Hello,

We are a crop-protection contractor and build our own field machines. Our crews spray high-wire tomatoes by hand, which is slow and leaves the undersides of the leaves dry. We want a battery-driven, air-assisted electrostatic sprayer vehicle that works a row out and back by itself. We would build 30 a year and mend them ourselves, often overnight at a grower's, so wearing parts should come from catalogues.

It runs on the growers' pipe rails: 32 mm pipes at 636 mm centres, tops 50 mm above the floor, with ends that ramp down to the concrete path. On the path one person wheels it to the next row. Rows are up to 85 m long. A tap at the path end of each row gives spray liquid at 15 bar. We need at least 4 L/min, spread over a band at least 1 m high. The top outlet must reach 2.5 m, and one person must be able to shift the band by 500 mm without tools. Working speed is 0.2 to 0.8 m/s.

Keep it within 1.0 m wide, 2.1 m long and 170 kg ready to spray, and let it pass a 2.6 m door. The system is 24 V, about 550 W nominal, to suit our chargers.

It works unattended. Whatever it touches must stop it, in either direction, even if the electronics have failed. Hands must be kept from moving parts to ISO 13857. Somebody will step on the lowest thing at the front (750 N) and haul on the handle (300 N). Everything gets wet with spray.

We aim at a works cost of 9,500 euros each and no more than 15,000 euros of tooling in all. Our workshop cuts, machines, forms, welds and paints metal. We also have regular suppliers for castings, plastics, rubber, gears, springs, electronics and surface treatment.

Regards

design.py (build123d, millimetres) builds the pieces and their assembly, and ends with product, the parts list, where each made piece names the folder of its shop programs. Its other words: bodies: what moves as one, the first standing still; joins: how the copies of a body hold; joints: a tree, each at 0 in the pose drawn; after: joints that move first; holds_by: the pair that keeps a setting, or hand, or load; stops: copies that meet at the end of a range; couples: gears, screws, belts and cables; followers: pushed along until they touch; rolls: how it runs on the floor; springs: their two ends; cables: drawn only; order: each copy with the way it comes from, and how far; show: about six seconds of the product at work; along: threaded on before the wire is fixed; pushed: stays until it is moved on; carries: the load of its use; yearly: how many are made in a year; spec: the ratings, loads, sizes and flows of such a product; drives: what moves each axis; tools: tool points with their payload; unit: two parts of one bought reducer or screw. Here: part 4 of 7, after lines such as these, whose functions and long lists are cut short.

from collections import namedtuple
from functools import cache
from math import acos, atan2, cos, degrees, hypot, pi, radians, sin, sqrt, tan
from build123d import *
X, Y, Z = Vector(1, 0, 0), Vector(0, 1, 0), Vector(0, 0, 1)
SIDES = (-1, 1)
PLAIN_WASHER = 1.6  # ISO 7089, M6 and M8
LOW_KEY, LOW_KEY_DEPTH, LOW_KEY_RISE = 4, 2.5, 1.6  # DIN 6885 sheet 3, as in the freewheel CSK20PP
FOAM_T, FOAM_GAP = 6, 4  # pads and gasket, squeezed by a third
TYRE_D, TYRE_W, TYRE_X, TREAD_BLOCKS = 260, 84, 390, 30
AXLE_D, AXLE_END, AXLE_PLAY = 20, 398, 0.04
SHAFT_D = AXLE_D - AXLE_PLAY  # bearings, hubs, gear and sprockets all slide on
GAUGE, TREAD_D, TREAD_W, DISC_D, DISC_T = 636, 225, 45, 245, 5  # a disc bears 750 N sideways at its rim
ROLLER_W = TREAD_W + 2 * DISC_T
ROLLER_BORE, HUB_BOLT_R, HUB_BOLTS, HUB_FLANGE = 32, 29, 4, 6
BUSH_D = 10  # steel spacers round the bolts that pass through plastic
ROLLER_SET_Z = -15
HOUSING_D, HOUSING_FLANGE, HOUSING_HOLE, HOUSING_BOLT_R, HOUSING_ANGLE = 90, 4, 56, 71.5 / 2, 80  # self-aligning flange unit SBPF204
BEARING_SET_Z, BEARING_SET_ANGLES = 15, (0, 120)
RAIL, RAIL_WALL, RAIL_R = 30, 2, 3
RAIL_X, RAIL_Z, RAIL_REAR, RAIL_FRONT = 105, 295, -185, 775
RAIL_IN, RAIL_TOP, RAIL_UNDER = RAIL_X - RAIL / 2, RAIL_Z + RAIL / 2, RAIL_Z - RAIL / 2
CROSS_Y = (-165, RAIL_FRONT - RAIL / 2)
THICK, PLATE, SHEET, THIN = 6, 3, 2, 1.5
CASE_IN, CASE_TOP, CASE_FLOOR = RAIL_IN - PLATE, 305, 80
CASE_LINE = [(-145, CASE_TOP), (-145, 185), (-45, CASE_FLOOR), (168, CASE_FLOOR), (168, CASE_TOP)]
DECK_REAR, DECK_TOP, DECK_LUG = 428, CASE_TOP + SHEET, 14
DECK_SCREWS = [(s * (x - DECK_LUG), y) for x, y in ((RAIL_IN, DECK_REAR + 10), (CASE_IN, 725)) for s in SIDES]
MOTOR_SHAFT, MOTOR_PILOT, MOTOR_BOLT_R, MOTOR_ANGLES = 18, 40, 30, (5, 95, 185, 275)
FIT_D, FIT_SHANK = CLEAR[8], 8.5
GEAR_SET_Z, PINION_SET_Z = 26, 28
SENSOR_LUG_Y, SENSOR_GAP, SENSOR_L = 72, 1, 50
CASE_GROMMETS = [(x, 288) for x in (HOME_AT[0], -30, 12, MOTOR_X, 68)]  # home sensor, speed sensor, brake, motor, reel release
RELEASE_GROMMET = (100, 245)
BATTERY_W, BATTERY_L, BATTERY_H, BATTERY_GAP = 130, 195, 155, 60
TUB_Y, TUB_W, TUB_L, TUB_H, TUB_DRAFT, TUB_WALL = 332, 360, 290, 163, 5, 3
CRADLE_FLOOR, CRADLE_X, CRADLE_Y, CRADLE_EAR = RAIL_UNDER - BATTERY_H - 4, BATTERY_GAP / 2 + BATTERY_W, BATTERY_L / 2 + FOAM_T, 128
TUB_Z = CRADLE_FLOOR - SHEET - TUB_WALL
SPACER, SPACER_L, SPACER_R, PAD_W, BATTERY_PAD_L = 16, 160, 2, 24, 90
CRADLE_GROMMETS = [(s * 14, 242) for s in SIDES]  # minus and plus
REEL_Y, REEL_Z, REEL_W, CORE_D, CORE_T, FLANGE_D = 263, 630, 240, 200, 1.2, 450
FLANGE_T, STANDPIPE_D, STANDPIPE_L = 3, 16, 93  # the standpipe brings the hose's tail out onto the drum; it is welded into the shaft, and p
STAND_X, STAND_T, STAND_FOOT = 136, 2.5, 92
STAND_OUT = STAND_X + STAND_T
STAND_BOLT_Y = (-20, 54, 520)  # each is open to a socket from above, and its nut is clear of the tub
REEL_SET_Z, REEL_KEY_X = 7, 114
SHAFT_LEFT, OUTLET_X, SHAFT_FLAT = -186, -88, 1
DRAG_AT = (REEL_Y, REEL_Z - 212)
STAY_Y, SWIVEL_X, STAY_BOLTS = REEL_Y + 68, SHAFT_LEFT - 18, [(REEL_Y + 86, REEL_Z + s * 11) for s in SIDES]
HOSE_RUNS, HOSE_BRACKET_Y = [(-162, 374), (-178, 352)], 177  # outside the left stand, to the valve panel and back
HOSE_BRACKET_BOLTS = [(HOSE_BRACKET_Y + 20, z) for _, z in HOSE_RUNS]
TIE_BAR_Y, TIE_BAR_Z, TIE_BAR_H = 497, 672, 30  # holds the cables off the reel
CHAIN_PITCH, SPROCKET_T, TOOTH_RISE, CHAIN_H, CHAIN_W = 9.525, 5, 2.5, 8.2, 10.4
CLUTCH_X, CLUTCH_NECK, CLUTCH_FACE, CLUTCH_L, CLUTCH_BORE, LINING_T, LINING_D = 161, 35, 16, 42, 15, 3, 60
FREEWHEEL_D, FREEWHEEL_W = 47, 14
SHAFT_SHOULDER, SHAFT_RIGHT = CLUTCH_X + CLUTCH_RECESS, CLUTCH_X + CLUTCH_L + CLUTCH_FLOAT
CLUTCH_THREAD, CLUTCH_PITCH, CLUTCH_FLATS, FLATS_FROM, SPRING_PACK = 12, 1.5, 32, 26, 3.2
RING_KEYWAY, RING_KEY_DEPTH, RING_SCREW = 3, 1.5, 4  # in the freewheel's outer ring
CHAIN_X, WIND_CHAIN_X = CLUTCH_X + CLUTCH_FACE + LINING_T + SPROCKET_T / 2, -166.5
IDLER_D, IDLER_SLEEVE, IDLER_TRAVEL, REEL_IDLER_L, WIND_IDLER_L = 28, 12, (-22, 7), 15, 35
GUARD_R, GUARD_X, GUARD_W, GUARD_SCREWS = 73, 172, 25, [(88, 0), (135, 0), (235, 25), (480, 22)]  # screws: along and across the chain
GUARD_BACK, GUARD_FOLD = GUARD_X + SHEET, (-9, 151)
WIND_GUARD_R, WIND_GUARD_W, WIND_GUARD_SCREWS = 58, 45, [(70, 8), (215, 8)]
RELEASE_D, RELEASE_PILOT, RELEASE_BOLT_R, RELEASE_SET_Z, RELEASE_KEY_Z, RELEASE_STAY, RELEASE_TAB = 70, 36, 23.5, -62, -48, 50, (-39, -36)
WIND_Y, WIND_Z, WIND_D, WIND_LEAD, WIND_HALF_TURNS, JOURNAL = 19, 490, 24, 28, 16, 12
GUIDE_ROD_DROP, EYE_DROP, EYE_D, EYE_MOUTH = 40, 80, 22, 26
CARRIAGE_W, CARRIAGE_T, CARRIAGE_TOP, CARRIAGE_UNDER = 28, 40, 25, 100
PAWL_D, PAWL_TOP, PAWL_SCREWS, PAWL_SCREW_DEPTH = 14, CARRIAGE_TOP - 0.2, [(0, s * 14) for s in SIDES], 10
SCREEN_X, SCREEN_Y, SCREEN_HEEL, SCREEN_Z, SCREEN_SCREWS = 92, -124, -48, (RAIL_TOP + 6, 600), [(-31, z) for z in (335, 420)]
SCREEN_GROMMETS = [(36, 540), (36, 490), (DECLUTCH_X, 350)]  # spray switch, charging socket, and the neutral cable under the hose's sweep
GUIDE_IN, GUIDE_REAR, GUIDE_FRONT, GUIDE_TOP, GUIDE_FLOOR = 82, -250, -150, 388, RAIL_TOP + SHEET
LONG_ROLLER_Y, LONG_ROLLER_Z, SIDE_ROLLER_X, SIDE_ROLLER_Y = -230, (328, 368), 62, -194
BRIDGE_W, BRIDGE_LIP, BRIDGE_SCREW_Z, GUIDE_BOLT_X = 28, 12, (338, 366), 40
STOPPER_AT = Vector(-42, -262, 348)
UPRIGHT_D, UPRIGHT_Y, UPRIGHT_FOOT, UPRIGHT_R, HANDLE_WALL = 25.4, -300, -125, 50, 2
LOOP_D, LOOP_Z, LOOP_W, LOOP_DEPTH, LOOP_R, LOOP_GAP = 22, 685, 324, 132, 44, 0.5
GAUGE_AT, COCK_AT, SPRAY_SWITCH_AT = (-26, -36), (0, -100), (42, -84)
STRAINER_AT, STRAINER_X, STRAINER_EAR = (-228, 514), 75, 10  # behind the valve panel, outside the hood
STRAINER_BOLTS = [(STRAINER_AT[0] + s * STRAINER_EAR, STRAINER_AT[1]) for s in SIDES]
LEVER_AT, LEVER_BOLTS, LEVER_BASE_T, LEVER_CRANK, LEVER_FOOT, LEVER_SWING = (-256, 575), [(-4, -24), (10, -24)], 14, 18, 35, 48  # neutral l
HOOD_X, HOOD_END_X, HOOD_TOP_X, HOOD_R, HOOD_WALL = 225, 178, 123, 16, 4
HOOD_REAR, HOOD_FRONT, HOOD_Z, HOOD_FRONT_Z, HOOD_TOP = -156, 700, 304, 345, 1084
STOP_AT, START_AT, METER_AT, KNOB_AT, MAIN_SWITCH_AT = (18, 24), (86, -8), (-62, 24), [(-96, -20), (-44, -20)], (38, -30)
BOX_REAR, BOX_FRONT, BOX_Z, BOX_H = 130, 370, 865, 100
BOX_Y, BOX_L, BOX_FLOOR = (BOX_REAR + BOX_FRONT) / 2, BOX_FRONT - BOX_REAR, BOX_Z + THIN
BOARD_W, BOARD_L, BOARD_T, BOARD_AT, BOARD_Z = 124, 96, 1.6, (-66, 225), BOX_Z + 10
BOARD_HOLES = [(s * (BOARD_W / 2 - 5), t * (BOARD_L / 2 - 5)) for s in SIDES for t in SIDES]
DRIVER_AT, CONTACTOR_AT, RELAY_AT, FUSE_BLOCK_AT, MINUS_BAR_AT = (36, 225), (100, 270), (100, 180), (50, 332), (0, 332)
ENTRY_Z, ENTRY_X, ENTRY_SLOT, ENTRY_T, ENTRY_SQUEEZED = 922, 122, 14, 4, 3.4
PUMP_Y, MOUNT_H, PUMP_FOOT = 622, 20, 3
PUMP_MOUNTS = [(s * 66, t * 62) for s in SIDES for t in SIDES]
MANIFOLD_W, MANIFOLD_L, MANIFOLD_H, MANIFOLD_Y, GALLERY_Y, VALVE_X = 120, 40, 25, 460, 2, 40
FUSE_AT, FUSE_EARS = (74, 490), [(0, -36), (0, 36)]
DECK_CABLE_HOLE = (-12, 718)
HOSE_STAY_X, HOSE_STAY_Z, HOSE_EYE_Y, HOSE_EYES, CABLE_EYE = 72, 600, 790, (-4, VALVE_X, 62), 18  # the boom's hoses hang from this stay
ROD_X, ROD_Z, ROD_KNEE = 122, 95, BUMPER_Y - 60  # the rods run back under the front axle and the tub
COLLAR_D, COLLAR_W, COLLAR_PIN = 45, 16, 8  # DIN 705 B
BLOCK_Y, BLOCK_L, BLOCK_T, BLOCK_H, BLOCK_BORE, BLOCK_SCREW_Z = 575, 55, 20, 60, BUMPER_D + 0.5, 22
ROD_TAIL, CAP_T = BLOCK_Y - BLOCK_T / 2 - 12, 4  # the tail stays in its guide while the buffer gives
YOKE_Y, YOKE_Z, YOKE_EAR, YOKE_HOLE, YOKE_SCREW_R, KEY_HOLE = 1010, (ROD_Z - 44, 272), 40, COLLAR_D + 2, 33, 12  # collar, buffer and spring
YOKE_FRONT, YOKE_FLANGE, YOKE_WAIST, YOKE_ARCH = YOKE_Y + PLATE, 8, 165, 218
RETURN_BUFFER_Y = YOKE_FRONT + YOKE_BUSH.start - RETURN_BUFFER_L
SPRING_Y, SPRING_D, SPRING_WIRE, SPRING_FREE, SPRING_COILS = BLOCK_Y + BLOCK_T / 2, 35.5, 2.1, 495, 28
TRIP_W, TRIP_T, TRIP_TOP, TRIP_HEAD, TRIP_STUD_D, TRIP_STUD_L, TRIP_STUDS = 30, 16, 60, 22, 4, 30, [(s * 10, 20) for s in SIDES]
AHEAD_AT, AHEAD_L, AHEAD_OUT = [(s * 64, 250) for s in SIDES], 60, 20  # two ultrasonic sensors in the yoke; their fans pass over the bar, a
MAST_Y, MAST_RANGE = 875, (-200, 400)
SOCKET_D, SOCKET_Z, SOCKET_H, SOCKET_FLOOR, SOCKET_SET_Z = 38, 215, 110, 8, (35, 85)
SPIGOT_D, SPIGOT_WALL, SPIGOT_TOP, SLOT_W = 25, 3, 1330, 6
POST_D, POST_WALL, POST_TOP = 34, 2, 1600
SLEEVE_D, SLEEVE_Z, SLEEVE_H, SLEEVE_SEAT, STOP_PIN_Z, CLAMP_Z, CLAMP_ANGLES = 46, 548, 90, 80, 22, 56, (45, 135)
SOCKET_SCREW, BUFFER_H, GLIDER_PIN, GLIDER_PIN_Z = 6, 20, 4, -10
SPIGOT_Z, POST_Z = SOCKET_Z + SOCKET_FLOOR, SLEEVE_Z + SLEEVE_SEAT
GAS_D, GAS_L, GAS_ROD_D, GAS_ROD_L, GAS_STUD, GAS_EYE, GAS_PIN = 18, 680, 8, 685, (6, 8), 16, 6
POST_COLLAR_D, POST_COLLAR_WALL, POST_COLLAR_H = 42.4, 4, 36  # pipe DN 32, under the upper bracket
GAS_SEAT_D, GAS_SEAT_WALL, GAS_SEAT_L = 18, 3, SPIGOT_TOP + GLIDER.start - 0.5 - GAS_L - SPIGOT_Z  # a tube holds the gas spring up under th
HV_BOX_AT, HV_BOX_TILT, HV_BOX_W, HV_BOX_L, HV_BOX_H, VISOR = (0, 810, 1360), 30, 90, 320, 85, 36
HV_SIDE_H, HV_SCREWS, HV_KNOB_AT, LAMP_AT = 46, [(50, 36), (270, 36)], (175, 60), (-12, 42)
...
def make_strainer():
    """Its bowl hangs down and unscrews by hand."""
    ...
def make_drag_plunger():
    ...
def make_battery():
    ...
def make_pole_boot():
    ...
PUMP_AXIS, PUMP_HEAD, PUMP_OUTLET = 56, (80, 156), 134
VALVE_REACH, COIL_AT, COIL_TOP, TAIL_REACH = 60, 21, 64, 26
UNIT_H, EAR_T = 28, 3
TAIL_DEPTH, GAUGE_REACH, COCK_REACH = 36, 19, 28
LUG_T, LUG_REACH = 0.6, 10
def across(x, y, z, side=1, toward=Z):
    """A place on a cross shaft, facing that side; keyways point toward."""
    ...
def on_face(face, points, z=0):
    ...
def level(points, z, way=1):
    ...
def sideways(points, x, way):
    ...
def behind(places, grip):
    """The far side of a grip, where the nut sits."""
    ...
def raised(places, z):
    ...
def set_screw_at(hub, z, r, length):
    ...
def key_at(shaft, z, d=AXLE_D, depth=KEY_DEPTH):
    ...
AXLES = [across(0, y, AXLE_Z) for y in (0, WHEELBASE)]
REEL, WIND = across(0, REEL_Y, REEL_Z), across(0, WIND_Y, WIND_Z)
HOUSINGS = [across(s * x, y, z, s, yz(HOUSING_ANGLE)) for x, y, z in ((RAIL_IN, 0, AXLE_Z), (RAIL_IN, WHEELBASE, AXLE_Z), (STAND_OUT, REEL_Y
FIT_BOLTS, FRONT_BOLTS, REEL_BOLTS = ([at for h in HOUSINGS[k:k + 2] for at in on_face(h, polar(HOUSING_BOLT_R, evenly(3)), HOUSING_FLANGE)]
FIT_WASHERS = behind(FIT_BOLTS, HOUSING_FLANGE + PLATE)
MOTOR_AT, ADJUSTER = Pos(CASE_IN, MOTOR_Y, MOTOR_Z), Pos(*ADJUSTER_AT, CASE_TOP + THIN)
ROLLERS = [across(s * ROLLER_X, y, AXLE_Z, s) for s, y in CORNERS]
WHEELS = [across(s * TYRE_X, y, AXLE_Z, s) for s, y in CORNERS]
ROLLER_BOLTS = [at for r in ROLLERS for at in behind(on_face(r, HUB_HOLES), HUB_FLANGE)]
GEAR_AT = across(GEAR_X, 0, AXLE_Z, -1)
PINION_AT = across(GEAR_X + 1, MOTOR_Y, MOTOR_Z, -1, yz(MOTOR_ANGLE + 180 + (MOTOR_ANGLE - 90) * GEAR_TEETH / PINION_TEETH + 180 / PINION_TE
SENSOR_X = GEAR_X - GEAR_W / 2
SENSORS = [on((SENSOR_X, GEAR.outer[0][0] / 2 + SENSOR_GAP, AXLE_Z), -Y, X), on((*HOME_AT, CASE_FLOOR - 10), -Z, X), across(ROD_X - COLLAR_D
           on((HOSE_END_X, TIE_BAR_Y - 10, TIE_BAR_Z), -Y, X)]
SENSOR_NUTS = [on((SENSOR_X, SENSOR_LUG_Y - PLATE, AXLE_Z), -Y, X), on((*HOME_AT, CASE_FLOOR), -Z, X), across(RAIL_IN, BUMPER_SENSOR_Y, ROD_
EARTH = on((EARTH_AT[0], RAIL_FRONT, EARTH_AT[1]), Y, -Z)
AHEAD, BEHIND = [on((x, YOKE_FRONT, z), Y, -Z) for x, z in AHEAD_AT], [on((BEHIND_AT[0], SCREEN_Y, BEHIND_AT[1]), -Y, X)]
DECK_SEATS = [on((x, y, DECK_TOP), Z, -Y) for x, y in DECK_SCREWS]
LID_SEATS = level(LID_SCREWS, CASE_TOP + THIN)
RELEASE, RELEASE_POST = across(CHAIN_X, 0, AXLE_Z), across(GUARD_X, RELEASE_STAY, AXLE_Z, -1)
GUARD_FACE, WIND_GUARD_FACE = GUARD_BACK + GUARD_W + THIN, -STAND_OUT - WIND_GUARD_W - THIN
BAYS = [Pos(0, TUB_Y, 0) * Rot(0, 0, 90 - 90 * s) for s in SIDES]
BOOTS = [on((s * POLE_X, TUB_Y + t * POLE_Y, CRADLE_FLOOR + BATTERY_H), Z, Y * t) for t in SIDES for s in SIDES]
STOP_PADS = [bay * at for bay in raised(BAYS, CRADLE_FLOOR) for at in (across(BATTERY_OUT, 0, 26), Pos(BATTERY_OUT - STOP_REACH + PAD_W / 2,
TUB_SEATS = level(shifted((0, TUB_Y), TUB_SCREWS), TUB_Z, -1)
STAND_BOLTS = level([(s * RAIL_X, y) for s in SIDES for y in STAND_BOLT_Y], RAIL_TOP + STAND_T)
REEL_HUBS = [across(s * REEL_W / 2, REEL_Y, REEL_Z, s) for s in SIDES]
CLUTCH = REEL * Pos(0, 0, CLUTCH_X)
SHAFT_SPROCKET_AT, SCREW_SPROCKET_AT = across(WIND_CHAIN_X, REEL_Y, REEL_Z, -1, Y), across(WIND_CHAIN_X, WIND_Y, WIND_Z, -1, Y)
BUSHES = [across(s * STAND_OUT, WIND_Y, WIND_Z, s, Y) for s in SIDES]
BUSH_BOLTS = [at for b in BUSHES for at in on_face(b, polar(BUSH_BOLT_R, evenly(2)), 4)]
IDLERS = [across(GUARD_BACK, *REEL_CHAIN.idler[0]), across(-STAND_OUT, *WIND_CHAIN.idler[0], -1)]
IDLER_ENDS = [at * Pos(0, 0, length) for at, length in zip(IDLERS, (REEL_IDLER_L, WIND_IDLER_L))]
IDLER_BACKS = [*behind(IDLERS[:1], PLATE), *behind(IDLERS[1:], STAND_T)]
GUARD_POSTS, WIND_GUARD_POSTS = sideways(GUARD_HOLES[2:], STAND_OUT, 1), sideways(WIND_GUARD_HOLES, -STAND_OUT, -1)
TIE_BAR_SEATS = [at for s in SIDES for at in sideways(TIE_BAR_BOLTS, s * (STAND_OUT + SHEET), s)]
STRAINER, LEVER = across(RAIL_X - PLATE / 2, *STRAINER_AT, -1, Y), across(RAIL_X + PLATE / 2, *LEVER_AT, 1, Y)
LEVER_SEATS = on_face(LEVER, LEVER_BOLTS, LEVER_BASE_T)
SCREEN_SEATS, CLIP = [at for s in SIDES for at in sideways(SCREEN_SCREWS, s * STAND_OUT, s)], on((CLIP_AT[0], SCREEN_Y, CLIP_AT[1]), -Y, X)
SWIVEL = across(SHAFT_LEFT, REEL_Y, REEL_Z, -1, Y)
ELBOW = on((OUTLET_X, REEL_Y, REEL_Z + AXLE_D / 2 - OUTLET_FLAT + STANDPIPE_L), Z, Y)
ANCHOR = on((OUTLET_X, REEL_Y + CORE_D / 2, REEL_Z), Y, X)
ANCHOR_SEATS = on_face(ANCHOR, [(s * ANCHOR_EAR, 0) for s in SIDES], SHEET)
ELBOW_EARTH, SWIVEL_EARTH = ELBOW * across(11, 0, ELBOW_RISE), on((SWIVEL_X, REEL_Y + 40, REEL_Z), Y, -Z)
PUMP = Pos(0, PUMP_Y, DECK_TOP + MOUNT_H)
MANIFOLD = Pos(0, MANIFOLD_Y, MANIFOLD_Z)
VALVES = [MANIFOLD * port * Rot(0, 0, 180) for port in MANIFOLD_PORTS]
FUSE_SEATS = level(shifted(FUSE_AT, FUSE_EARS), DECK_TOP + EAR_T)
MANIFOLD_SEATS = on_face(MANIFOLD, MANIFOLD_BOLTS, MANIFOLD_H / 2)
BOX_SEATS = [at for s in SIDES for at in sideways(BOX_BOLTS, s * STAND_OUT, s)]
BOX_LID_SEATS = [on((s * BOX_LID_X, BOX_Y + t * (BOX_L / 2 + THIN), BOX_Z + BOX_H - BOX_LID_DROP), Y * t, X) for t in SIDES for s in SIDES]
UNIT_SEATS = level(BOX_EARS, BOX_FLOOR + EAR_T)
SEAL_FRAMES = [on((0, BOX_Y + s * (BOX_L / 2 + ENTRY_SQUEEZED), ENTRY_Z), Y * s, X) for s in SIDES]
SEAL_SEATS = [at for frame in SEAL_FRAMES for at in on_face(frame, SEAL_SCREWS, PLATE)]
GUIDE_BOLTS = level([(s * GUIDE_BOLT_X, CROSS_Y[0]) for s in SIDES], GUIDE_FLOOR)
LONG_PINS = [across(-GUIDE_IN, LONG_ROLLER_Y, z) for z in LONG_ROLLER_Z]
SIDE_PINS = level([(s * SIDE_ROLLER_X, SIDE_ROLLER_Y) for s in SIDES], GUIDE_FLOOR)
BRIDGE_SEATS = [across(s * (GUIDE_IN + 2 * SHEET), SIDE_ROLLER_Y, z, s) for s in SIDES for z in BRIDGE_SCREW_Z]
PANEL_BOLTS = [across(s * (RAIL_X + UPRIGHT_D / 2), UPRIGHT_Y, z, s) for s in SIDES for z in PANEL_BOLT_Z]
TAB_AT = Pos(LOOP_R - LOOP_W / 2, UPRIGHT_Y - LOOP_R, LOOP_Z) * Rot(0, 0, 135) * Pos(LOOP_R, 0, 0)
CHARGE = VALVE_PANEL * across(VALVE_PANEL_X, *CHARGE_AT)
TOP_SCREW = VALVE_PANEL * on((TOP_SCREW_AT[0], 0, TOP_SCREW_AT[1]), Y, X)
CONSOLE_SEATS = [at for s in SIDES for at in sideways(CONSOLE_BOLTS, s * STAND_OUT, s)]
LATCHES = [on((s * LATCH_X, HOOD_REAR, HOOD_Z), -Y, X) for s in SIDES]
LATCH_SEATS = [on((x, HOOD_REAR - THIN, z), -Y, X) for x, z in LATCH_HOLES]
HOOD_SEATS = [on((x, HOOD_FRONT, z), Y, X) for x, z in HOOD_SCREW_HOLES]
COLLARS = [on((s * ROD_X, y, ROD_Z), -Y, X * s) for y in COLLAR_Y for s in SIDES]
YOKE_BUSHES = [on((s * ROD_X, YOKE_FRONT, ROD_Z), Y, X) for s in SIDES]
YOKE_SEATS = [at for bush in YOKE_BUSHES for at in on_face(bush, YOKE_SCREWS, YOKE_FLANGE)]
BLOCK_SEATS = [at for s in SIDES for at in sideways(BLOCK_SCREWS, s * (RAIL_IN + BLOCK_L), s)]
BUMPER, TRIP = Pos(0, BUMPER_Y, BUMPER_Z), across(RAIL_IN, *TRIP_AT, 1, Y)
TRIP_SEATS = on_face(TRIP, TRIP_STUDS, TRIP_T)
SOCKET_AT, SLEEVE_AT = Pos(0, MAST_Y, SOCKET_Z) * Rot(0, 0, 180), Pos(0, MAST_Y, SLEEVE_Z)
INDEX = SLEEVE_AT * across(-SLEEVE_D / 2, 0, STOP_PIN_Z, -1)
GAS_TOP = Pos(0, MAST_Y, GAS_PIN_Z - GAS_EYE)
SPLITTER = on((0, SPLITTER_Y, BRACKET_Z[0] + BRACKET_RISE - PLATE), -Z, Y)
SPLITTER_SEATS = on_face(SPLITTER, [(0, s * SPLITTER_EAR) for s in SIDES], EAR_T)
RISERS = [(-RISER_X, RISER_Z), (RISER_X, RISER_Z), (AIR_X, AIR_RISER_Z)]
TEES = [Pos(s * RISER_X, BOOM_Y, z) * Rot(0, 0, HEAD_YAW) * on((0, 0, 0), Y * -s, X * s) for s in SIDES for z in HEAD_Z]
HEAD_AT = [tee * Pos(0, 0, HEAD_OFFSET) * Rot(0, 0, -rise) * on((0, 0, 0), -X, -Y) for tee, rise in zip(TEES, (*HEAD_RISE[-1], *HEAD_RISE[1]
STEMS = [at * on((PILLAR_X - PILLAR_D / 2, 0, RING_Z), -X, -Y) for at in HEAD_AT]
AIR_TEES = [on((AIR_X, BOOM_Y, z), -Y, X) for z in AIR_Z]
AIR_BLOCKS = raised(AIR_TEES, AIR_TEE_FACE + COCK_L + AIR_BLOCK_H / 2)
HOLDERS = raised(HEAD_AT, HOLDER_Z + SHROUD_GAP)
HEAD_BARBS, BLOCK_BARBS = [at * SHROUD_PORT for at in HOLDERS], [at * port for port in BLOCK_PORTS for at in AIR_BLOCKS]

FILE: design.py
HV_LID_SEATS = [HV_BOX * across(s * HV_BOX_W / 2, a, b, s) for s in SIDES for a, b in HV_SCREWS]
HV_PAD_SEATS = behind(on_face(HV_BOX, HV_PAD_BOLTS), PLATE)
HV_MODULE_SEATS = behind(on_face(HV_BOX, shifted(HV_MODULE_AT, HV_MODULE_SCREWS)), 0)
GLANDS = behind(on_face(HV_BOX, HV_GLANDS), 0)
LAMP = HV_BOX * on((LAMP_AT[0], HV_BOX_L + SHEET, LAMP_AT[1]), Y, X)
HV_KNOB = HV_BOX * across(HV_BOX_W / 2, *HV_KNOB_AT)
KNOBS = [*on_face(PANEL, KNOB_AT), HV_KNOB]
BUTTONS = on_face(PANEL, [STOP_AT, START_AT])
MAIN_SWITCH, SPRAY_SWITCH = PANEL * Pos(*MAIN_SWITCH_AT), VALVE_PANEL * Pos(*SPRAY_SWITCH_AT)
METER, PRESSURE_GAUGE, COCK = PANEL * Pos(*METER_AT), VALVE_PANEL * Pos(*GAUGE_AT), VALVE_PANEL * Pos(*COCK_AT)
BAR_SEATS = [on((x, MAST_Y + BRACKET_REACH - PLATE, z), -Y, -Z) for z in BRACKET_Z for x in BAR_BOLT_X]
TUBE_TAILS = [on((x, BOOM_Y, span[0]), -Z, X) for x, span in RISERS]
# the end of each tail that takes a 10 mm hose
TAILS = [("Hose tail-1", MANIFOLD * MANIFOLD_INLET * Pos(0, 0, TAIL_REACH)), *[(f"Solenoid valve-{n}", at * Pos(0, 0, VALVE_REACH)) for n, at in enumerate(VALVES, 1)],
         ("Air pump-1", PUMP * across(PUMP_OUTLET, 0, PUMP_HEAD[1])), ("Swivel body-1", on((SWIVEL_X, REEL_Y + SWIVEL_REACH, REEL_Z), Y, X)),
         *[("Strainer-1", on((STRAINER_X, STRAINER_AT[0] + s * STRAINER_REACH, STRAINER_AT[1]), Y * s, X)) for s in SIDES],
         *[(name, at * across(s * reach, 0, -TAIL_DEPTH, s)) for name, at, reach in (("Gauge-1", PRESSURE_GAUGE, GAUGE_REACH), ("Main cock-1", COCK, COCK_REACH)) for s in SIDES],
         *[(f"Tube tail-{n}", at * Pos(0, 0, TUBE_TAIL.outer[-1][1])) for n, at in enumerate(TUBE_TAILS, 1)]]

AT = {
    # frame
    "Rail": [Pos(s * RAIL_X, 0, RAIL_Z) for s in SIDES],
    "Rail sleeve": [*[Pos(s * RAIL_X, y, RAIL_Z) for s in SIDES for y in STAND_BOLT_Y], *[Pos(s * GUIDE_BOLT_X, CROSS_Y[0], RAIL_Z) for s in SIDES]],
    "Rear member": [Pos(0, CROSS_Y[0], RAIL_Z)],
    "Cross member": [Pos(0, CROSS_Y[1], RAIL_Z)],
    "Case side": [Pos(-RAIL_IN, 0, 0)],
    "Motor side": [Pos(CASE_IN, 0, 0)],
    "Case wrap": [Pos()],
    "Sensor lug": [Pos(SENSOR_X, SENSOR_LUG_Y, CASE_FLOOR + SHEET)],
    "Fork side": [Pos(-RAIL_IN, 0, 0), Pos(CASE_IN, 0, 0)],
    "Nose": [Pos()],
    "Deck": [Pos(0, 0, CASE_TOP)],
    "Deck lug": [on((x, y, CASE_TOP), Z, X * x) for x, y in DECK_SCREWS],
    "Deck screw": [at * Pos(0, 0, LUG_T if k == 2 else 0) for k, at in enumerate(DECK_SEATS)],
    "Deck nut": behind(DECK_SEATS, SHEET + PLATE),
    "Hose stay": [Pos(HOSE_STAY_X, CROSS_Y[1], 0)],
    "Hose eye": [Pos(0, 0, HOSE_STAY_Z)],
    "Earth screw": raised([EARTH], 2 * LUG_T),
    "Earth nut": behind([EARTH], PLATE),
    "Cradle": [Pos(0, TUB_Y, CRADLE_FLOOR)],
    "Battery spacer": [Pos(s * (BATTERY_GAP - SPACER) / 2, TUB_Y, CRADLE_FLOOR + SPACER / 2) for s in SIDES],
    "Gusset": [Pos(-SOCKET_D / 2 - PLATE, 0, 0), Pos(SOCKET_D / 2, 0, 0)],
    "Mast socket": [SOCKET_AT],
    "Bumper yoke": [Pos(0, YOKE_Y, 0)],
    "Hood seat": [Pos(s * (RAIL_X + RAIL / 2 + 20), 0, 0) for s in SIDES],
    "Hood lug": [Pos(s * RAIL_X, HOOD_FRONT - HOOD_WALL, RAIL_TOP) for s in SIDES],
    "Rail cap": [on((s * RAIL_X, RAIL_FRONT, RAIL_Z), Y, X) for s in SIDES],
    "Case lid": [Pos(0, 0, CASE_TOP)],
    "Lid screw": LID_SEATS,
    "Lid nut": behind(LID_SEATS, THIN + SHEET),
    "Grommet": [*[on((x, CASE_LINE[-1][0], z), Y, X) for x, z in CASE_GROMMETS], *[on((x, TUB_Y + CRADLE_Y + SHEET, z), Y, X) for x, z in CRADLE_GROMMETS],
                Pos(CABLE_EYE, HOSE_EYE_Y, HOSE_STAY_Z + SHEET), Pos(*DECK_CABLE_HOLE, DECK_TOP), *[on((x, SCREEN_Y, z), -Y, X) for x, z in SCREEN_GROMMETS]],
    "Plate grommet": [across(RAIL_IN, *RELEASE_GROMMET), *[on((x, RAIL_FRONT, z), Y, X) for x, z in AHEAD_AT]],
    # drive and running gear
    "Gear motor": [MOTOR_AT],
    "Motor shaft": [PINION_AT],
    "Declutch arm": [MOTOR_AT * DECLUTCH],
    "Cable adjuster": [ADJUSTER],
    "Adjuster nut": behind([ADJUSTER], THIN),
    "Motor bolt": sideways(MOTOR_HOLES, RAIL_IN, 1),
    "Pinion": [PINION_AT],
    "Gear": [GEAR_AT],
    "Rear axle": AXLES[:1],
    "Front axle": AXLES[1:],
    "Bearing housing": HOUSINGS,
    "Inner ring": HOUSINGS,

    "Bearing screw": [set_screw_at(h * Rot(0, 0, a), BEARING_SET_Z, SHAFT_D / 2, 6) for h in HOUSINGS for a in BEARING_SET_ANGLES],
    "Fit bolt": FIT_BOLTS,
    "Fit washer": FIT_WASHERS,
    "Housing bolt": [*FRONT_BOLTS, *behind(REEL_BOLTS, HOUSING_FLANGE + STAND_T)],
    "Housing nut": [*raised(FIT_WASHERS, PLAIN_WASHER), *behind(FRONT_BOLTS, HOUSING_FLANGE + PLATE), *REEL_BOLTS],
    "Gear screw": [set_screw_at(GEAR_AT, GEAR_SET_Z, AXLE_D / 2, 8), set_screw_at(PINION_AT, PINION_SET_Z, MOTOR_SHAFT / 2, 8)],
    "Wheel key": [key_at(a, z) for a, keys in zip(AXLES, (ROLLER_KEYS + RIM_KEYS, ROLLER_KEYS)) for z, _ in keys],
    "Key": [*[key_at(AXLES[0], z) for z, _ in DRIVE_KEYS], key_at(PINION_AT, 17, MOTOR_SHAFT), *[key_at(REEL, z) for z, _ in REEL_KEYS]],
    "Roller hub": ROLLERS,
    "Roller disc": [at for r in ROLLERS for at in (r, r * Pos(0, 0, DISC_T + TREAD_W))],
    "Roller tread": raised(ROLLERS, DISC_T),
    "Roller spacer": [at for r in ROLLERS for at in on_face(r, HUB_HOLES, DISC_T)],
    "Roller bolt": ROLLER_BOLTS,
    "Roller nut": behind(ROLLER_BOLTS, HUB_FLANGE + ROLLER_W),
    "Roller screw": [set_screw_at(r, ROLLER_SET_Z, SHAFT_D / 2, 8) for r in ROLLERS],
    "Tyre": WHEELS[:2],
    "Rim": WHEELS[:2],
    "Front tyre": WHEELS[2:],
    "Front rim": WHEELS[2:],
    "Wheel sleeve": WHEELS[2:],
    "Wheel washer": raised(WHEELS, AXLE_END - TYRE_X),
    "Wheel bolt": raised(WHEELS, AXLE_END - TYRE_X + 2),
    "Speed sensor": SENSORS[:1],
    "Home sensor": SENSORS[1:2],
    "Bumper sensor": SENSORS[2:3],
    "Hose end sensor": SENSORS[3:],
    "Sensor nut": [*SENSOR_NUTS, *[behind([at], grip)[0] for at, grip in zip(SENSOR_NUTS, (PLATE, SHEET, PLATE, SHEET))]],
    "Ahead sensor": raised(AHEAD, AHEAD_OUT),
    "Behind sensor": raised(BEHIND, AHEAD_OUT),
    "Ahead nut": [*AHEAD, *BEHIND, *behind(AHEAD, PLATE), *behind(BEHIND, SHEET)],
    # batteries
    "Battery": [Pos(s * (BATTERY_GAP + BATTERY_W) / 2, TUB_Y, CRADLE_FLOOR) * Rot(0, 0, 90 - 90 * s) for s in SIDES],
    "Pole boot": BOOTS,
    "Battery stop": raised(BAYS, CRADLE_FLOOR),
    "Battery pad": [*STOP_PADS, *[on((s * (BATTERY_GAP + BATTERY_PAD_L) / 2, TUB_Y + t * CRADLE_Y, CRADLE_FLOOR + SPACER), Y * t, Z) for s in SIDES for t in SIDES]],
    "Tub half": raised(BAYS, TUB_Z),
    "Tub plug": [at * TUB_PLUG for at in raised(BAYS, TUB_Z)],
    "Tub spacer": raised(TUB_SEATS, -TUB_WALL),
    "Tub washer": TUB_SEATS,
    "Tub screw": raised(TUB_SEATS, PLAIN_WASHER),
    "Tub nut": behind(TUB_SEATS, TUB_WALL + 2 * SHEET),
    # reel
    "Left stand": [Pos(-STAND_X, 0, 0)],
    "Right stand": [Pos(STAND_X, 0, 0)],
    "Stand bolt": STAND_BOLTS,
    "Stand nut": [behind([at], STAND_T + RAIL + (SHEET if k in (3, 4) else 0))[0] for k, at in enumerate(STAND_BOLTS)],
    "Reel shaft": [REEL],
    "Reel hub": REEL_HUBS,
    "Reel flange": REEL_HUBS,
    "Reel core": [across(0, REEL_Y, REEL_Z, 1, -Z)],
    "Flange bolt": [at for h in REEL_HUBS for at in on_face(h, HUB_HOLES, FLANGE_T)],
    "Reel screw": [set_screw_at(h, REEL_SET_Z, AXLE_D / 2, 8) for h in REEL_HUBS],
    "Tie rod": on_face(REEL, TIE_HOLES, TIE_L / 2),
    "Tie nut": [at for h in REEL_HUBS for at in on_face(h, TIE_HOLES, FLANGE_T)],
    "Standpipe": raised([ELBOW], -STANDPIPE_L),
    "Hose elbow": [ELBOW],
    "Drum clamp": [ELBOW * across(ELBOW_REACH, 0, ELBOW_RISE)],
    "Hose anchor": [ANCHOR],
    "Anchor screw": ANCHOR_SEATS,
    "Anchor nut": behind(ANCHOR_SEATS, SHEET + CORE_T + 0.1),
    "Elbow earth clamp": [ELBOW_EARTH],
    "Hose clamp": [at for _, at in TAILS],
    "Hose coil": [REEL],
    "Hose stopper": [on(STOPPER_AT, Y, X)],
    "Clutch key": [key_at(REEL, CLUTCH_KEY[0], depth=LOW_KEY_DEPTH)],
    "Freewheel": [CLUTCH],
    "Clutch hub": [CLUTCH],
    "Ring screw": [set_screw_at(CLUTCH, FREEWHEEL_W / 2, FREEWHEEL_D / 2 - RING_KEY_DEPTH, 10)],
    "Clutch bush": raised([CLUTCH], CLUTCH_FACE),
    "Clutch lining": [CLUTCH * Pos(0, 0, CLUTCH_FACE + k * (LINING_T + SPROCKET_T)) for k in range(2)],
    "Clutch sprocket": [REEL * Pos(0, 0, CHAIN_X)],
    "Pressure plate": [REEL * Pos(0, 0, CHAIN_X + SPROCKET_T / 2 + LINING_T)],
    "Disc spring": [REEL * Pos(0, 0, CHAIN_X + SPROCKET_T / 2 + LINING_T + PLATE)],
    "Clutch nut": [REEL * Pos(0, 0, CHAIN_X + SPROCKET_T / 2 + LINING_T + PLATE + SPRING_PACK)],
    "Clutch washer": raised([REEL], SHAFT_RIGHT),
    "Clutch bolt": raised([REEL], SHAFT_RIGHT + 2),
    "Release rotor": [RELEASE],
    "Release coil": [RELEASE * Rot(0, 0, -90)],
    "Release flange": [RELEASE],
    "Release screw": on_face(RELEASE, RELEASE_HOLES, SPROCKET_T / 2),
    "Axle sprocket": [RELEASE],
    "Shaft sprocket": [SHAFT_SPROCKET_AT],
    "Screw sprocket": [SCREW_SPROCKET_AT],
    "Sprocket screw": [set_screw_at(RELEASE, RELEASE_SET_Z, SHAFT_D / 2, 10), set_screw_at(SHAFT_SPROCKET_AT, SMALL_HUB[1] - 6, AXLE_D / 2 - SHAFT_FLAT, 10),
                       set_screw_at(SCREW_SPROCKET_AT, SMALL_HUB[1] - 6, JOURNAL / 2 - SHAFT_FLAT, 10)],
    "Reel chain": [Pos(CHAIN_X, 0, 0)],
    "Wind chain": [Pos(WIND_CHAIN_X, 0, 0)],
    "Reel idler": IDLERS[:1],
    "Reel idler sleeve": IDLERS[:1],
    "Reel idler bolt": raised(IDLER_ENDS[:1], PLAIN_WASHER),
    "Wind idler": IDLERS[1:],
    "Wind idler sleeve": IDLERS[1:],
    "Wind idler bolt": raised(IDLER_ENDS[1:], PLAIN_WASHER),
    "Idler washer": IDLER_ENDS + IDLER_BACKS,
    "Idler nut": raised(IDLER_BACKS, PLAIN_WASHER),
    "Guard back": [Pos(GUARD_X, 0, 0)],
    "Idler plate": [Pos(GUARD_BACK, 0, 0)],
    "Guard post": [*GUARD_POSTS, RELEASE_POST],
    "Guard cover": [Pos(GUARD_FACE, 0, 0)],
    "Guard spacer": sideways(GUARD_HOLES, GUARD_BACK, 1),
    "Guard screw": sideways(GUARD_HOLES, GUARD_FACE, 1),
    "Guard nut": sideways(GUARD_HOLES[:2], GUARD_X, -1),
    "Wind guard": [Pos(WIND_GUARD_FACE, 0, 0)],
    "Wind guard post": WIND_GUARD_POSTS,
    "Post screw": [*behind(GUARD_POSTS + WIND_GUARD_POSTS, STAND_T), *raised(WIND_GUARD_POSTS, WIND_GUARD_W + THIN), *behind([RELEASE_POST], SHEET)],
    "Tie bar": [Pos(0, 0, TIE_BAR_Z)],
    "Tie bar screw": TIE_BAR_SEATS,
    "Tie bar nut": behind(TIE_BAR_SEATS, SHEET + STAND_T),
    "Hose bracket": [Pos(-STAND_OUT, 0, 0)],
    "Hose grommet": [*[on((x, HOSE_BRACKET_Y, z), -Y, X) for x, z in HOSE_RUNS], *[Pos(x, HOSE_EYE_Y, HOSE_STAY_Z + SHEET) for x in HOSE_EYES]],
    "Drag plunger": sideways([DRAG_AT], REEL_W / 2 + FLANGE_T, 1),
    "Plunger nut": [*sideways([DRAG_AT], STAND_X, -1), *sideways([DRAG_AT], STAND_OUT, 1)],
    "Swivel spindle": [SWIVEL],
    "Swivel body": [SWIVEL],
    "Swivel earth clamp": [SWIVEL_EARTH],
    "Swivel stay": [Pos(-STAND_OUT, 0, REEL_Z)],
    "Stay screw": sideways(STAY_BOLTS + HOSE_BRACKET_BOLTS, -STAND_OUT - SHEET, -1),
    "Strainer": [STRAINER],
    "Strainer screw": sideways(STRAINER_BOLTS, RAIL_X + PLATE / 2, 1),
    "Stay nut": sideways(STAY_BOLTS + HOSE_BRACKET_BOLTS, -STAND_X, 1),
    # level-wind
    "Wind screw": [WIND],
    "Pawl": [Pos(0, WIND_Y, WIND_Z)],
    "Pawl cover": [Pos(0, WIND_Y, WIND_Z + CARRIAGE_TOP)],
    "Pawl screw": level(shifted((0, WIND_Y), PAWL_SCREWS), WIND_Z + CARRIAGE_TOP + SHEET),
    "Carriage": [Pos(0, WIND_Y, WIND_Z)],
    "Wind bush": BUSHES,
    "Bush screw": BUSH_BOLTS,
    "Bush nut": behind(BUSH_BOLTS, 4 + STAND_T),
    "Guide rod": [across(-STAND_X, WIND_Y, WIND_Z - GUIDE_ROD_DROP)],
    "Rod screw": [across(s * STAND_OUT, WIND_Y, WIND_Z - GUIDE_ROD_DROP, s) for s in SIDES],
    "Inner guard": [Pos()],
    "Inner guard screw": SCREEN_SEATS,
    "Inner guard nut": behind(SCREEN_SEATS, STAND_T + SHEET),
    "Hose clip": [CLIP],
    "Clip washer": raised([CLIP], THIN),
    "Clip bolt": raised([CLIP], THIN + PLAIN_WASHER),
    "Clip nut": behind([CLIP], SHEET),
    # pump and valves
    "Air pump": [PUMP],
    "Rubber mount": on_face(PUMP, PUMP_MOUNTS, -MOUNT_H),
    "Mount nut": [*behind(on_face(PUMP, PUMP_MOUNTS), MOUNT_H + SHEET), *on_face(PUMP, PUMP_MOUNTS, PUMP_FOOT)],
    "Manifold": [MANIFOLD],
    "Solenoid valve": VALVES,
    "Hose tail": [MANIFOLD * MANIFOLD_INLET],
    "Manifold screw": MANIFOLD_SEATS,
    "Manifold nut": behind(MANIFOLD_SEATS, MANIFOLD_H + SHEET),
    "Main fuse": level([FUSE_AT], DECK_TOP),
    "Fuse screw": FUSE_SEATS,
    "Fuse nut": behind(FUSE_SEATS, EAR_T + SHEET),
    # control box
    "Control box": [Pos(0, BOX_Y, BOX_Z)],
    "Box lid": [on((0, BOX_Y, BOX_Z + BOX_H + LID_RISE), -Z, X)],
    "Lid gasket": [on((0, BOX_Y, BOX_Z + BOX_H + FOAM_GAP), -Z, X)],
    "Box bolt": BOX_SEATS,
    "Box nut": behind(BOX_SEATS, STAND_T + THIN),
    "Box lid screw": BOX_LID_SEATS,
    "Box lid nut": behind(BOX_LID_SEATS, 2 * THIN),
    "Front seal": [Pos(0, BOX_FRONT + ENTRY_T / 2, ENTRY_Z) * Rot(a, 0, 0) for a in evenly(2)],
    "Rear seal": [Pos(0, BOX_REAR - ENTRY_T / 2, ENTRY_Z) * Rot(a, 0, 0) for a in evenly(2)],
    "Seal frame": SEAL_FRAMES,
    "Seal screw": SEAL_SEATS,
    "Seal nut": behind(SEAL_SEATS, PLATE + ENTRY_SQUEEZED + THIN),
    "Controller board": level([BOARD_AT], BOARD_Z),
    "Standoff": level(shifted(BOARD_AT, BOARD_HOLES), BOX_Z),
    "Board screw": level(shifted(BOARD_AT, BOARD_HOLES), BOARD_Z + BOARD_T),
    "Motor driver": level([DRIVER_AT], BOX_FLOOR),
    "Contactor": level([CONTACTOR_AT], BOX_FLOOR),
    "Pump relay": level([RELAY_AT], BOX_FLOOR),
    "Fuse block": level([FUSE_BLOCK_AT], BOX_FLOOR),
    "Minus bar": level([MINUS_BAR_AT], BOX_FLOOR),
    "Unit screw": UNIT_SEATS,
    "Unit nut": behind(UNIT_SEATS, EAR_T + THIN),
    # hose guide, handle and valve panel
    "Guide frame": [Pos()],
    "Guide bridge": [Pos(0, SIDE_ROLLER_Y, 0)],
    "Long roller": LONG_PINS,
    "Long pin": LONG_PINS,
    "Side roller": SIDE_PINS,
    "Side pin": SIDE_PINS,
    "Pin screw": [*behind(LONG_PINS + SIDE_PINS, SHEET), *raised(LONG_PINS, 2 * GUIDE_IN + SHEET), *raised(SIDE_PINS, GUIDE_TOP - GUIDE_FLOOR + SHEET)],
    "Bridge screw": BRIDGE_SEATS,
    "Bridge nut": behind(BRIDGE_SEATS, 2 * SHEET),
    "Guide bolt": GUIDE_BOLTS,
    "Guide nut": behind(GUIDE_BOLTS, RAIL + SHEET),
    "Upright": [Pos(s * RAIL_X, 0, 0) for s in SIDES],
    "Handle loop": [Pos(0, UPRIGHT_Y, LOOP_Z)],
    "Handle tab": [TAB_AT],
    "Lever lug": [Pos(RAIL_X, 0, 0)],
    "Lever base": [LEVER],
    "Neutral lever": raised([LEVER], LEVER_FACE),
    "Base screw": LEVER_SEATS,
    "Base nut": behind(LEVER_SEATS, LEVER_BASE_T + PLATE),
    "Upright sleeve": raised(PANEL_BOLTS, -UPRIGHT_D / 2),
    "Valve panel": [VALVE_PANEL],
    "Top screw": [TOP_SCREW],
    "Top nut": behind([TOP_SCREW], THIN),
    "Panel bolt": PANEL_BOLTS,
    "Panel nut": behind(PANEL_BOLTS, UPRIGHT_D + THIN),
    "Gauge": [PRESSURE_GAUGE],
    "Gauge dial": [PRESSURE_GAUGE],
    "Gauge nut": behind([PRESSURE_GAUGE], THIN),
    "Main cock": [COCK],
    "Cock lever": [COCK],
    "Lever screw": raised([COCK], 17.5),
    "Spray switch": [SPRAY_SWITCH],
    "Switch nut": [COCK, SPRAY_SWITCH, MAIN_SWITCH],
    "Charge socket": [CHARGE],
    "Socket nut": behind([CHARGE], THIN),
    # hood
    "Hood": [Pos()],
    "Panel gasket": [PANEL],
    "Control panel": [PANEL],
    "Console bolt": CONSOLE_SEATS,
    "Console nut": behind(CONSOLE_SEATS, STAND_T + PLATE),
    "Stop switch": BUTTONS[:1],
    "Stop mushroom": BUTTONS[:1],
    "Start switch": BUTTONS[1:],
    "Start button": BUTTONS[1:],
    "Button nut": [*behind(BUTTONS, PLATE), *behind([LAMP], SHEET + THIN)],
    "Battery meter": [METER],
    "Meter nut": behind([METER], PLATE),
    "Speed setter": KNOBS[:2],
    "Voltage setter": KNOBS[2:],
    "Setter nut": KNOBS,
    "Knob": KNOBS,
    "Main switch": [MAIN_SWITCH],
    "Latch base": LATCHES,
    "Latch claw": LATCHES,
    "Latch screw": LATCH_SEATS,
    "Latch washer": behind(LATCH_SEATS, THIN + HOOD_WALL),
    "Latch nut": behind(LATCH_SEATS, THIN + HOOD_WALL + 1),
    "Hood screw": HOOD_SEATS,
    "Hood nut": behind(HOOD_SEATS, HOOD_WALL + PLATE),
    # bumper
    "Bumper bar": [BUMPER],
    "Bumper rod": [Pos(s * ROD_X, 0, 0) for s in SIDES],
    "Bumper cap": [BUMPER * on(end, Vector(end) - Vector(corner)) for end, corner in (BUMPER_PATH[:2], BUMPER_PATH[:1:-1])],
    "Bumper collar": COLLARS,
    "Collar pin": [at * across(-COLLAR_D / 2, 0, 0) for at in COLLARS],
    "Bumper buffer": [on((s * ROD_X, RETURN_BUFFER_Y, ROD_Z), Y, X) for s in SIDES],
    "Bumper guide": [on((s * RAIL_IN, BLOCK_Y, ROD_Z), Z, X * s) for s in SIDES],
    "Block washer": BLOCK_SEATS,
    "Block screw": raised(BLOCK_SEATS, PLAIN_WASHER),
    "Block nut": behind(BLOCK_SEATS, BLOCK_L + PLATE),
    "Yoke bush": YOKE_BUSHES,
    "Yoke washer": YOKE_SEATS,
    "Yoke screw": raised(YOKE_SEATS, PLAIN_WASHER),
    "Yoke nut": behind(YOKE_SEATS, YOKE_FLANGE + PLATE),
    "Bumper spring": [on((s * ROD_X, SPRING_Y, ROD_Z), Y, X) for s in SIDES],

    "Rod cap": [on((s * ROD_X, ROD_TAIL, ROD_Z), -Y, X) for s in SIDES],
    "Bumper switch": [TRIP],
    "Trip lever": raised([TRIP], TRIP_FACE),
    "Trip stud": raised(TRIP_SEATS, -TRIP_T - PLATE),
    "Trip nut": TRIP_SEATS,
    # mast
    "Inner mast": [Pos(0, MAST_Y, SPIGOT_Z)],
    "Socket screw": [set_screw_at(SOCKET_AT, z, SPIGOT_D / 2, 6) for z in SOCKET_SET_Z],
    "Mast buffer": [SOCKET_AT * Pos(0, 0, SOCKET_H)],
    "Gas spring seat": [Pos(0, MAST_Y, SPIGOT_Z)],
    "Gas spring cylinder": [Pos(0, MAST_Y, SPIGOT_Z + GAS_SEAT_L)],
    "Gas spring rod": [GAS_TOP],
    "Gas spring eye": [GAS_TOP],
    "Eye pin": [on((0, MAST_Y + 20, GAS_PIN_Z), -Y, X)],
    "Glider pin": [across(s * (SPIGOT_D / 2 - 6), MAST_Y, SPIGOT_TOP + GLIDER_PIN_Z, s) for s in SIDES],
    "Mast glider": [Pos(0, MAST_Y, SPIGOT_TOP)],
    "Mast liner": [SLEEVE_AT],
    "Mast sleeve": [SLEEVE_AT],
    "Stop pin": [set_screw_at(SLEEVE_AT, STOP_PIN_Z, GAS_D / 2 + 1, 25)],
    "Stop nut": [set_screw_at(SLEEVE_AT, STOP_PIN_Z, SLEEVE_D / 2, 0)],
    "Index body": [INDEX],
    "Index pin": [INDEX],
    "Clamp screw": [SLEEVE_AT * on((x, y, CLAMP_Z), (x, y, 0), Z) for x, y in polar(SPIGOT_D / 2 + 16, CLAMP_ANGLES)],
    "Post": [Pos(0, MAST_Y, POST_Z)],
    "Post cap": [Pos(0, MAST_Y, POST_TOP)],
    "Post collar": [Pos(0, MAST_Y, GAS_PIN_Z - POST_COLLAR_H / 2)],
    "Collar screw": [across(-POST_D / 2 - 10, MAST_Y, GAS_PIN_Z, -1)],
    "Boom bracket": [Pos(0, MAST_Y, z) for z in BRACKET_Z],
    "Clamp bar": [Pos(0, BOOM_Y, z) * Rot(0, 0, 180) for z in BRACKET_Z],
    "Clamp cap": [Pos(0, BOOM_Y, z) for z in BRACKET_Z],
    "Earth lug": [BAR_SEATS[0], BAR_SEATS[3], EARTH, EARTH * Pos(0, 0, LUG_T) * Rot(0, 0, 180), DECK_SEATS[2]],
    "Bar screw": [at * Pos(0, 0, LUG_T if k in (0, 3) else 0) for k, at in enumerate(BAR_SEATS)],
    "Tube screw": [on((x, BOOM_Y + TUBE_D / 2 + 8, z), Y, X) for z in BRACKET_Z for x in TUBE_X],
    "Box gusset": [Pos(0, MAST_Y, HV_BOX_AT[2])],
    "Box pad": [HV_BOX],
    "Mast box": [HV_BOX],
    "Mast box lid": [HV_BOX],
    "Pad screw": HV_PAD_SEATS,
    "Pad nut": behind(HV_PAD_SEATS, PLATE + THIN),
    "Mast box screw": HV_LID_SEATS,
    "Mast box nut": behind(HV_LID_SEATS, 2 * THIN),
    "Charger module": on_face(HV_BOX, [HV_MODULE_AT], THIN),
    "Module screw": HV_MODULE_SEATS,
    "Gland": GLANDS,
    "Gland nut": behind(GLANDS, THIN),
    "Lamp plate": [HV_BOX * Pos(0, HV_BOX_L, 0)],
    "Warning lamp": [LAMP],
    # boom
    "Liquid riser": [Pos(s * RISER_X, BOOM_Y, RISER_Z[0]) * Rot(0, 0, HEAD_YAW + 90 - 90 * s) for s in SIDES],
    "Air riser": [Pos(AIR_X, BOOM_Y, AIR_RISER_Z[0])],
    "Lead tube": [Pos(-AIR_X, BOOM_Y, LEAD_TUBE_Z[0])],
    "Splitter": [SPLITTER],
    "Splitter screw": SPLITTER_SEATS,
    "Splitter nut": behind(SPLITTER_SEATS, EAR_T + PLATE),
    "Tube plug": [*[Pos(x, BOOM_Y, span[1]) for x, span in (*RISERS, (-AIR_X, LEAD_TUBE_Z))], on((-AIR_X, BOOM_Y, LEAD_TUBE_Z[0]), -Z)],
    "Tube tail": TUBE_TAILS,
    "Head tee": TEES,
    "Tee plug": behind(TEES, TEE_BACK),
    "Barrel seal": raised(TEES, SEAL_Z[0]),
    "Nose seal": raised(TEES, SEAL_Z[1]),
    "Head spring": raised(TEES, BARREL_END - WAVE_GAP),
    "Head washer": raised(TEES, BARREL_END),
    "Head nut": raised(TEES, BARREL_END + WASHER_T),
    "Head body": HEAD_AT,
    "Tip seal": raised(HEAD_AT, HEAD_NOSE - O_RING_SEAT[1] / 2),
    "Spray tip": HEAD_AT,
    "Shroud gasket": raised(HEAD_AT, HOLDER_Z),
    "Ring holder": HOLDERS,
    "Holder nut": raised(HEAD_AT, HOLDER_FACE),
    "Ring pillar": [at * Pos(PILLAR_X, 0, HOLDER_FACE) for at in HEAD_AT],
    "Ring electrode": raised(HEAD_AT, RING_Z),
    "Lead lug": raised(STEMS, HEX[3][1]),
    "Ring nut": [*STEMS, *raised(STEMS, HEX[3][1] + LUG_T)],
    "Air tee": AIR_TEES,
    "Air cock": raised(AIR_TEES, AIR_TEE_FACE),
    "Air lever": raised(AIR_TEES, AIR_TEE_FACE),
    "Air block": AIR_BLOCKS,
    "Air nozzle": [at * across(s * AIR_BLOCK_L / 2, 0, 0, s) for s in SIDES for at in AIR_BLOCKS],
    "Air barb": [*HEAD_BARBS, *BLOCK_BARBS],
}


def copies(piece, name):
    return [at * piece for at in AT[name]]


if __name__ == "__main__":
    assembly = Compound(children=[
        *copies(make_rail(), "Rail"),  # Rail
        *copies(make_rail_sleeve(), "Rail sleeve"),  # Rail sleeve
        *copies(make_rear_member(), "Rear member"),  # Rear member
        *copies(make_cross_member(), "Cross member"),  # Cross member
        *copies(make_case_side(), "Case side"),  # Case side
        *copies(make_motor_side(), "Motor side"),  # Motor side
        *copies(make_case_wrap(), "Case wrap"),  # Case wrap
        *copies(make_sensor_lug(), "Sensor lug"),  # Sensor lug
        *copies(make_fork_side(), "Fork side"),  # Fork side
        *copies(make_nose(), "Nose"),  # Nose
        *copies(make_deck(), "Deck"),  # Deck
        *copies(make_deck_lug(), "Deck lug"),  # Deck lug
        *copies(make_button_screw(6, 12), "Deck screw"),  # Deck screw
        *copies(make_clinch_nut(6), "Deck nut"),  # Deck nut
        *copies(make_hose_stay(), "Hose stay"),  # Hose stay
        *copies(make_hose_eye(), "Hose eye"),  # Hose eye
        *copies(make_cap_screw(6, 12), "Earth screw"),  # Earth screw
        *copies(make_clinch_nut(6), "Earth nut"),  # Earth nut
        *copies(make_cradle(), "Cradle"),  # Cradle
        *copies(make_battery_spacer(), "Battery spacer"),  # Battery spacer
        *copies(make_gusset(), "Gusset"),  # Gusset
        *copies(make_mast_socket(), "Mast socket"),  # Mast socket
        *copies(make_bumper_yoke(), "Bumper yoke"),  # Bumper yoke
        *copies(make_hood_seat(), "Hood seat"),  # Hood seat
        *copies(make_hood_lug(), "Hood lug"),  # Hood lug
        *copies(make_case_lid(), "Case lid"),  # Case lid
        *copies(make_rail_cap(), "Rail cap"),  # Rail cap
        *copies(make_button_screw(5, 8), "Lid screw"),  # Lid screw
        *copies(make_clinch_nut(5), "Lid nut"),  # Lid nut
        *copies(make_grommet(8.6), "Grommet"),  # Grommet
        *copies(make_grommet(8.6, PLATE), "Plate grommet"),  # Plate grommet
        *copies(make_gear_motor(), "Gear motor"),  # Gear motor
        *copies(make_motor_shaft(), "Motor shaft"),  # Motor shaft
        *copies(make_declutch_arm(), "Declutch arm"),  # Declutch arm
        *copies(make_cable_adjuster(), "Cable adjuster"),  # Cable adjuster
        *copies(make_clinch_nut(6), "Adjuster nut"),  # Adjuster nut
        *copies(make_cap_screw(6, 12), "Motor bolt"),  # Motor bolt
        *copies(make_pinion(), "Pinion"),  # Pinion
        *copies(make_gear(), "Gear"),  # Gear
        *copies(make_rear_axle(), "Rear axle"),  # Rear axle
        *copies(make_front_axle(), "Front axle"),  # Front axle
        *copies(make_bearing_housing(), "Bearing housing"),  # Bearing housing
        *copies(make_inner_ring(), "Inner ring"),  # Inner ring
        *copies(make_set_screw(6, 6), "Bearing screw"),  # Bearing screw
        *copies(make_fit_bolt(), "Fit bolt"),  # Fit bolt
        *copies(make_ring(FIT_D + 0.2, 16, PLAIN_WASHER), "Fit washer"),  # Fit washer
        *copies(make_hex_bolt(8, 20), "Housing bolt"),  # Housing bolt
        *copies(make_nut(8, 2.4), "Housing nut"),  # Housing nut
        *copies(make_set_screw(6, 8), "Gear screw"),  # Gear screw
        *copies(make_key(40), "Wheel key"),  # Wheel key
        *copies(make_key(20), "Key"),  # Key
        *copies(make_roller_hub(), "Roller hub"),  # Roller hub
        *copies(make_roller_disc(), "Roller disc"),  # Roller disc
        *copies(make_roller_tread(), "Roller tread"),  # Roller tread
        *copies(make_ring(6.4, BUSH_D, TREAD_W), "Roller spacer"),  # Roller spacer
        *copies(make_hex_bolt(6, 70), "Roller bolt"),  # Roller bolt
        *copies(make_nut(6, 1.8), "Roller nut"),  # Roller nut
        *copies(make_set_screw(6, 8), "Roller screw"),  # Roller screw
        *copies(make_tyre(), "Tyre"),  # Tyre
        *copies(make_rim(), "Rim"),  # Rim
        *copies(make_tyre(), "Front tyre"),  # Front tyre
        *copies(make_front_rim(), "Front rim"),  # Front rim
        *copies(make_wheel_sleeve(), "Wheel sleeve"),  # Wheel sleeve
        *copies(make_ring(8.4, 30, 2), "Wheel washer"),  # Wheel washer
        *copies(make_hex_bolt(8, 20), "Wheel bolt"),  # Wheel bolt
        *copies(make_sensor(), "Speed sensor"),  # Speed sensor
        *copies(make_sensor(), "Home sensor"),  # Home sensor
        *copies(make_sensor(), "Bumper sensor"),  # Bumper sensor
        *copies(make_sensor(), "Hose end sensor"),  # Hose end sensor
        *copies(make_nut(12), "Sensor nut"),  # Sensor nut
        *copies(make_sensor(18, AHEAD_L), "Ahead sensor"),  # Ahead sensor
        *copies(make_sensor(18, AHEAD_L), "Behind sensor"),  # Behind sensor
        *copies(make_nut(18), "Ahead nut"),  # Ahead nut
        *copies(make_battery(), "Battery"),  # Battery
        *copies(make_pole_boot(), "Pole boot"),  # Pole boot
        *copies(make_battery_stop(), "Battery stop"),  # Battery stop
        *copies(make_battery_pad(), "Battery pad"),  # Battery pad
        *copies(make_tub_half(), "Tub half"),  # Tub half
        *copies(make_tub_plug(), "Tub plug"),  # Tub plug
        *copies(make_ring(6.4, BUSH_D, TUB_WALL), "Tub spacer"),  # Tub spacer
        *copies(make_ring(6.4, 18, PLAIN_WASHER), "Tub washer"),  # Tub washer
        *copies(make_hex_bolt(6, 16), "Tub screw"),  # Tub screw
        *copies(make_clinch_nut(6), "Tub nut"),  # Tub nut
        *copies(make_left_stand(), "Left stand"),  # Left stand
        *copies(make_right_stand(), "Right stand"),  # Right stand
        *copies(make_hex_bolt(8, 45), "Stand bolt"),  # Stand bolt
        *copies(make_nut(8, 2.4), "Stand nut"),  # Stand nut
        *copies(make_reel_shaft(), "Reel shaft"),  # Reel shaft
        *copies(make_reel_hub(), "Reel hub"),  # Reel hub
        *copies(make_reel_flange(), "Reel flange"),  # Reel flange
        *copies(make_reel_core(), "Reel core"),  # Reel core
        *copies(make_button_screw(6, 10), "Flange bolt"),  # Flange bolt
        *copies(make_set_screw(6, 8), "Reel screw"),  # Reel screw
        *copies(make_tie_rod(), "Tie rod"),  # Tie rod
        *copies(make_nut(6, 1.8), "Tie nut"),  # Tie nut
        *copies(make_standpipe(), "Standpipe"),  # Standpipe
        *copies(make_hose_elbow(), "Hose elbow"),  # Hose elbow
        *copies(make_hose_clamp(ELBOW_TAIL, 16), "Drum clamp"),  # Drum clamp
        *copies(make_hose_anchor(), "Hose anchor"),  # Hose anchor
        *copies(make_button_screw(5, 8), "Anchor screw"),  # Anchor screw
        *copies(make_clinch_nut(5), "Anchor nut"),  # Anchor nut
        *copies(make_earth_clamp(ELBOW_TAIL), "Elbow earth clamp"),  # Elbow earth clamp
        *copies(make_hose_clamp(7.2, 12), "Hose clamp"),  # Hose clamp
        *copies(make_hose_coil(), "Hose coil"),  # Hose coil
        *copies(make_hose_stopper(), "Hose stopper"),  # Hose stopper
        *copies(make_key(CLUTCH_KEY[1], LOW_KEY), "Clutch key"),  # Clutch key
        *copies(make_freewheel(), "Freewheel"),  # Freewheel
        *copies(make_clutch_hub(), "Clutch hub"),  # Clutch hub
        *copies(make_set_screw(RING_SCREW, 10, 2.5), "Ring screw"),  # Ring screw
        *copies(make_clutch_bush(), "Clutch bush"),  # Clutch bush
        *copies(make_clutch_lining(), "Clutch lining"),  # Clutch lining
        *copies(make_clutch_sprocket(), "Clutch sprocket"),  # Clutch sprocket
        *copies(make_pressure_plate(), "Pressure plate"),  # Pressure plate
        *copies(make_disc_spring(), "Disc spring"),  # Disc spring
        *copies(make_slotted_nut(), "Clutch nut"),  # Clutch nut
        *copies(make_ring(8.4, 30, 2), "Clutch washer"),  # Clutch washer
        *copies(make_hex_bolt(8, 20), "Clutch bolt"),  # Clutch bolt
        *copies(make_release_rotor(), "Release rotor"),  # Release rotor
        *copies(make_release_coil(), "Release coil"),  # Release coil
        *copies(make_release_flange(), "Release flange"),  # Release flange
        *copies(make_cap_screw(5, 12), "Release screw"),  # Release screw
        *copies(make_axle_sprocket(), "Axle sprocket"),  # Axle sprocket
        *copies(make_shaft_sprocket(), "Shaft sprocket"),  # Shaft sprocket
        *copies(make_screw_sprocket(), "Screw sprocket"),  # Screw sprocket
        *copies(make_set_screw(6, 10), "Sprocket screw"),  # Sprocket screw
        *copies(make_chain(REEL_CHAIN), "Reel chain"),  # Reel chain
        *copies(make_chain(WIND_CHAIN), "Wind chain"),  # Wind chain
        *copies(make_reel_idler(), "Reel idler"),  # Reel idler
        *copies(make_ring(6.4, IDLER_SLEEVE, REEL_IDLER_L), "Reel idler sleeve"),  # Reel idler sleeve
        *copies(make_hex_bolt(6, 30), "Reel idler bolt"),  # Reel idler bolt
        *copies(make_wind_idler(), "Wind idler"),  # Wind idler
        *copies(make_ring(6.4, IDLER_SLEEVE, WIND_IDLER_L), "Wind idler sleeve"),  # Wind idler sleeve
        *copies(make_hex_bolt(6, 50), "Wind idler bolt"),  # Wind idler bolt
        *copies(make_ring(6.4, 18, PLAIN_WASHER), "Idler washer"),  # Idler washer
        *copies(make_nut(6, 1.8), "Idler nut"),  # Idler nut
        *copies(make_guard_back(), "Guard back"),  # Guard back
        *copies(make_idler_plate(), "Idler plate"),  # Idler plate
        *copies(make_guard_cover(), "Guard cover"),  # Guard cover
        *copies(make_wind_guard(), "Wind guard"),  # Wind guard
        *copies(make_guard_post(), "Guard post"),  # Guard post
        *copies(make_wind_guard_post(), "Wind guard post"),  # Wind guard post
        *copies(make_ring(5.3, 10, GUARD_W), "Guard spacer"),  # Guard spacer
        *copies(make_cap_screw(5, 35), "Guard screw"),  # Guard screw
        *copies(make_clinch_nut(5), "Guard nut"),  # Guard nut
        *copies(make_button_screw(5, 10), "Post screw"),  # Post screw
        *copies(make_tie_bar(), "Tie bar"),  # Tie bar
        *copies(make_button_screw(5, 8), "Tie bar screw"),  # Tie bar screw
        *copies(make_clinch_nut(5), "Tie bar nut"),  # Tie bar nut
        *copies(make_hose_bracket(), "Hose bracket"),  # Hose bracket
        *copies(make_grommet(10), "Hose grommet"),  # Hose grommet
        *copies(make_drag_plunger(), "Drag plunger"),  # Drag plunger
        *copies(make_nut(12), "Plunger nut"),  # Plunger nut
        *copies(make_swivel_spindle(), "Swivel spindle"),  # Swivel spindle
        *copies(make_swivel_body(), "Swivel body"),  # Swivel body
        *copies(make_earth_clamp(SWIVEL_ARM), "Swivel earth clamp"),  # Swivel earth clamp
        *copies(make_swivel_stay(), "Swivel stay"),  # Swivel stay
        *copies(make_cap_screw(5, 8), "Stay screw"),  # Stay screw
        *copies(make_strainer(), "Strainer"),  # Strainer
        *copies(make_cap_screw(5, 12), "Strainer screw"),  # Strainer screw
        *copies(make_clinch_nut(5), "Stay nut"),  # Stay nut
        *copies(make_wind_screw(), "Wind screw"),  # Wind screw
        *copies(make_pawl(), "Pawl"),  # Pawl
        *copies(make_pawl_cover(), "Pawl cover"),  # Pawl cover
        *copies(make_cap_screw(4, 10), "Pawl screw"),  # Pawl screw
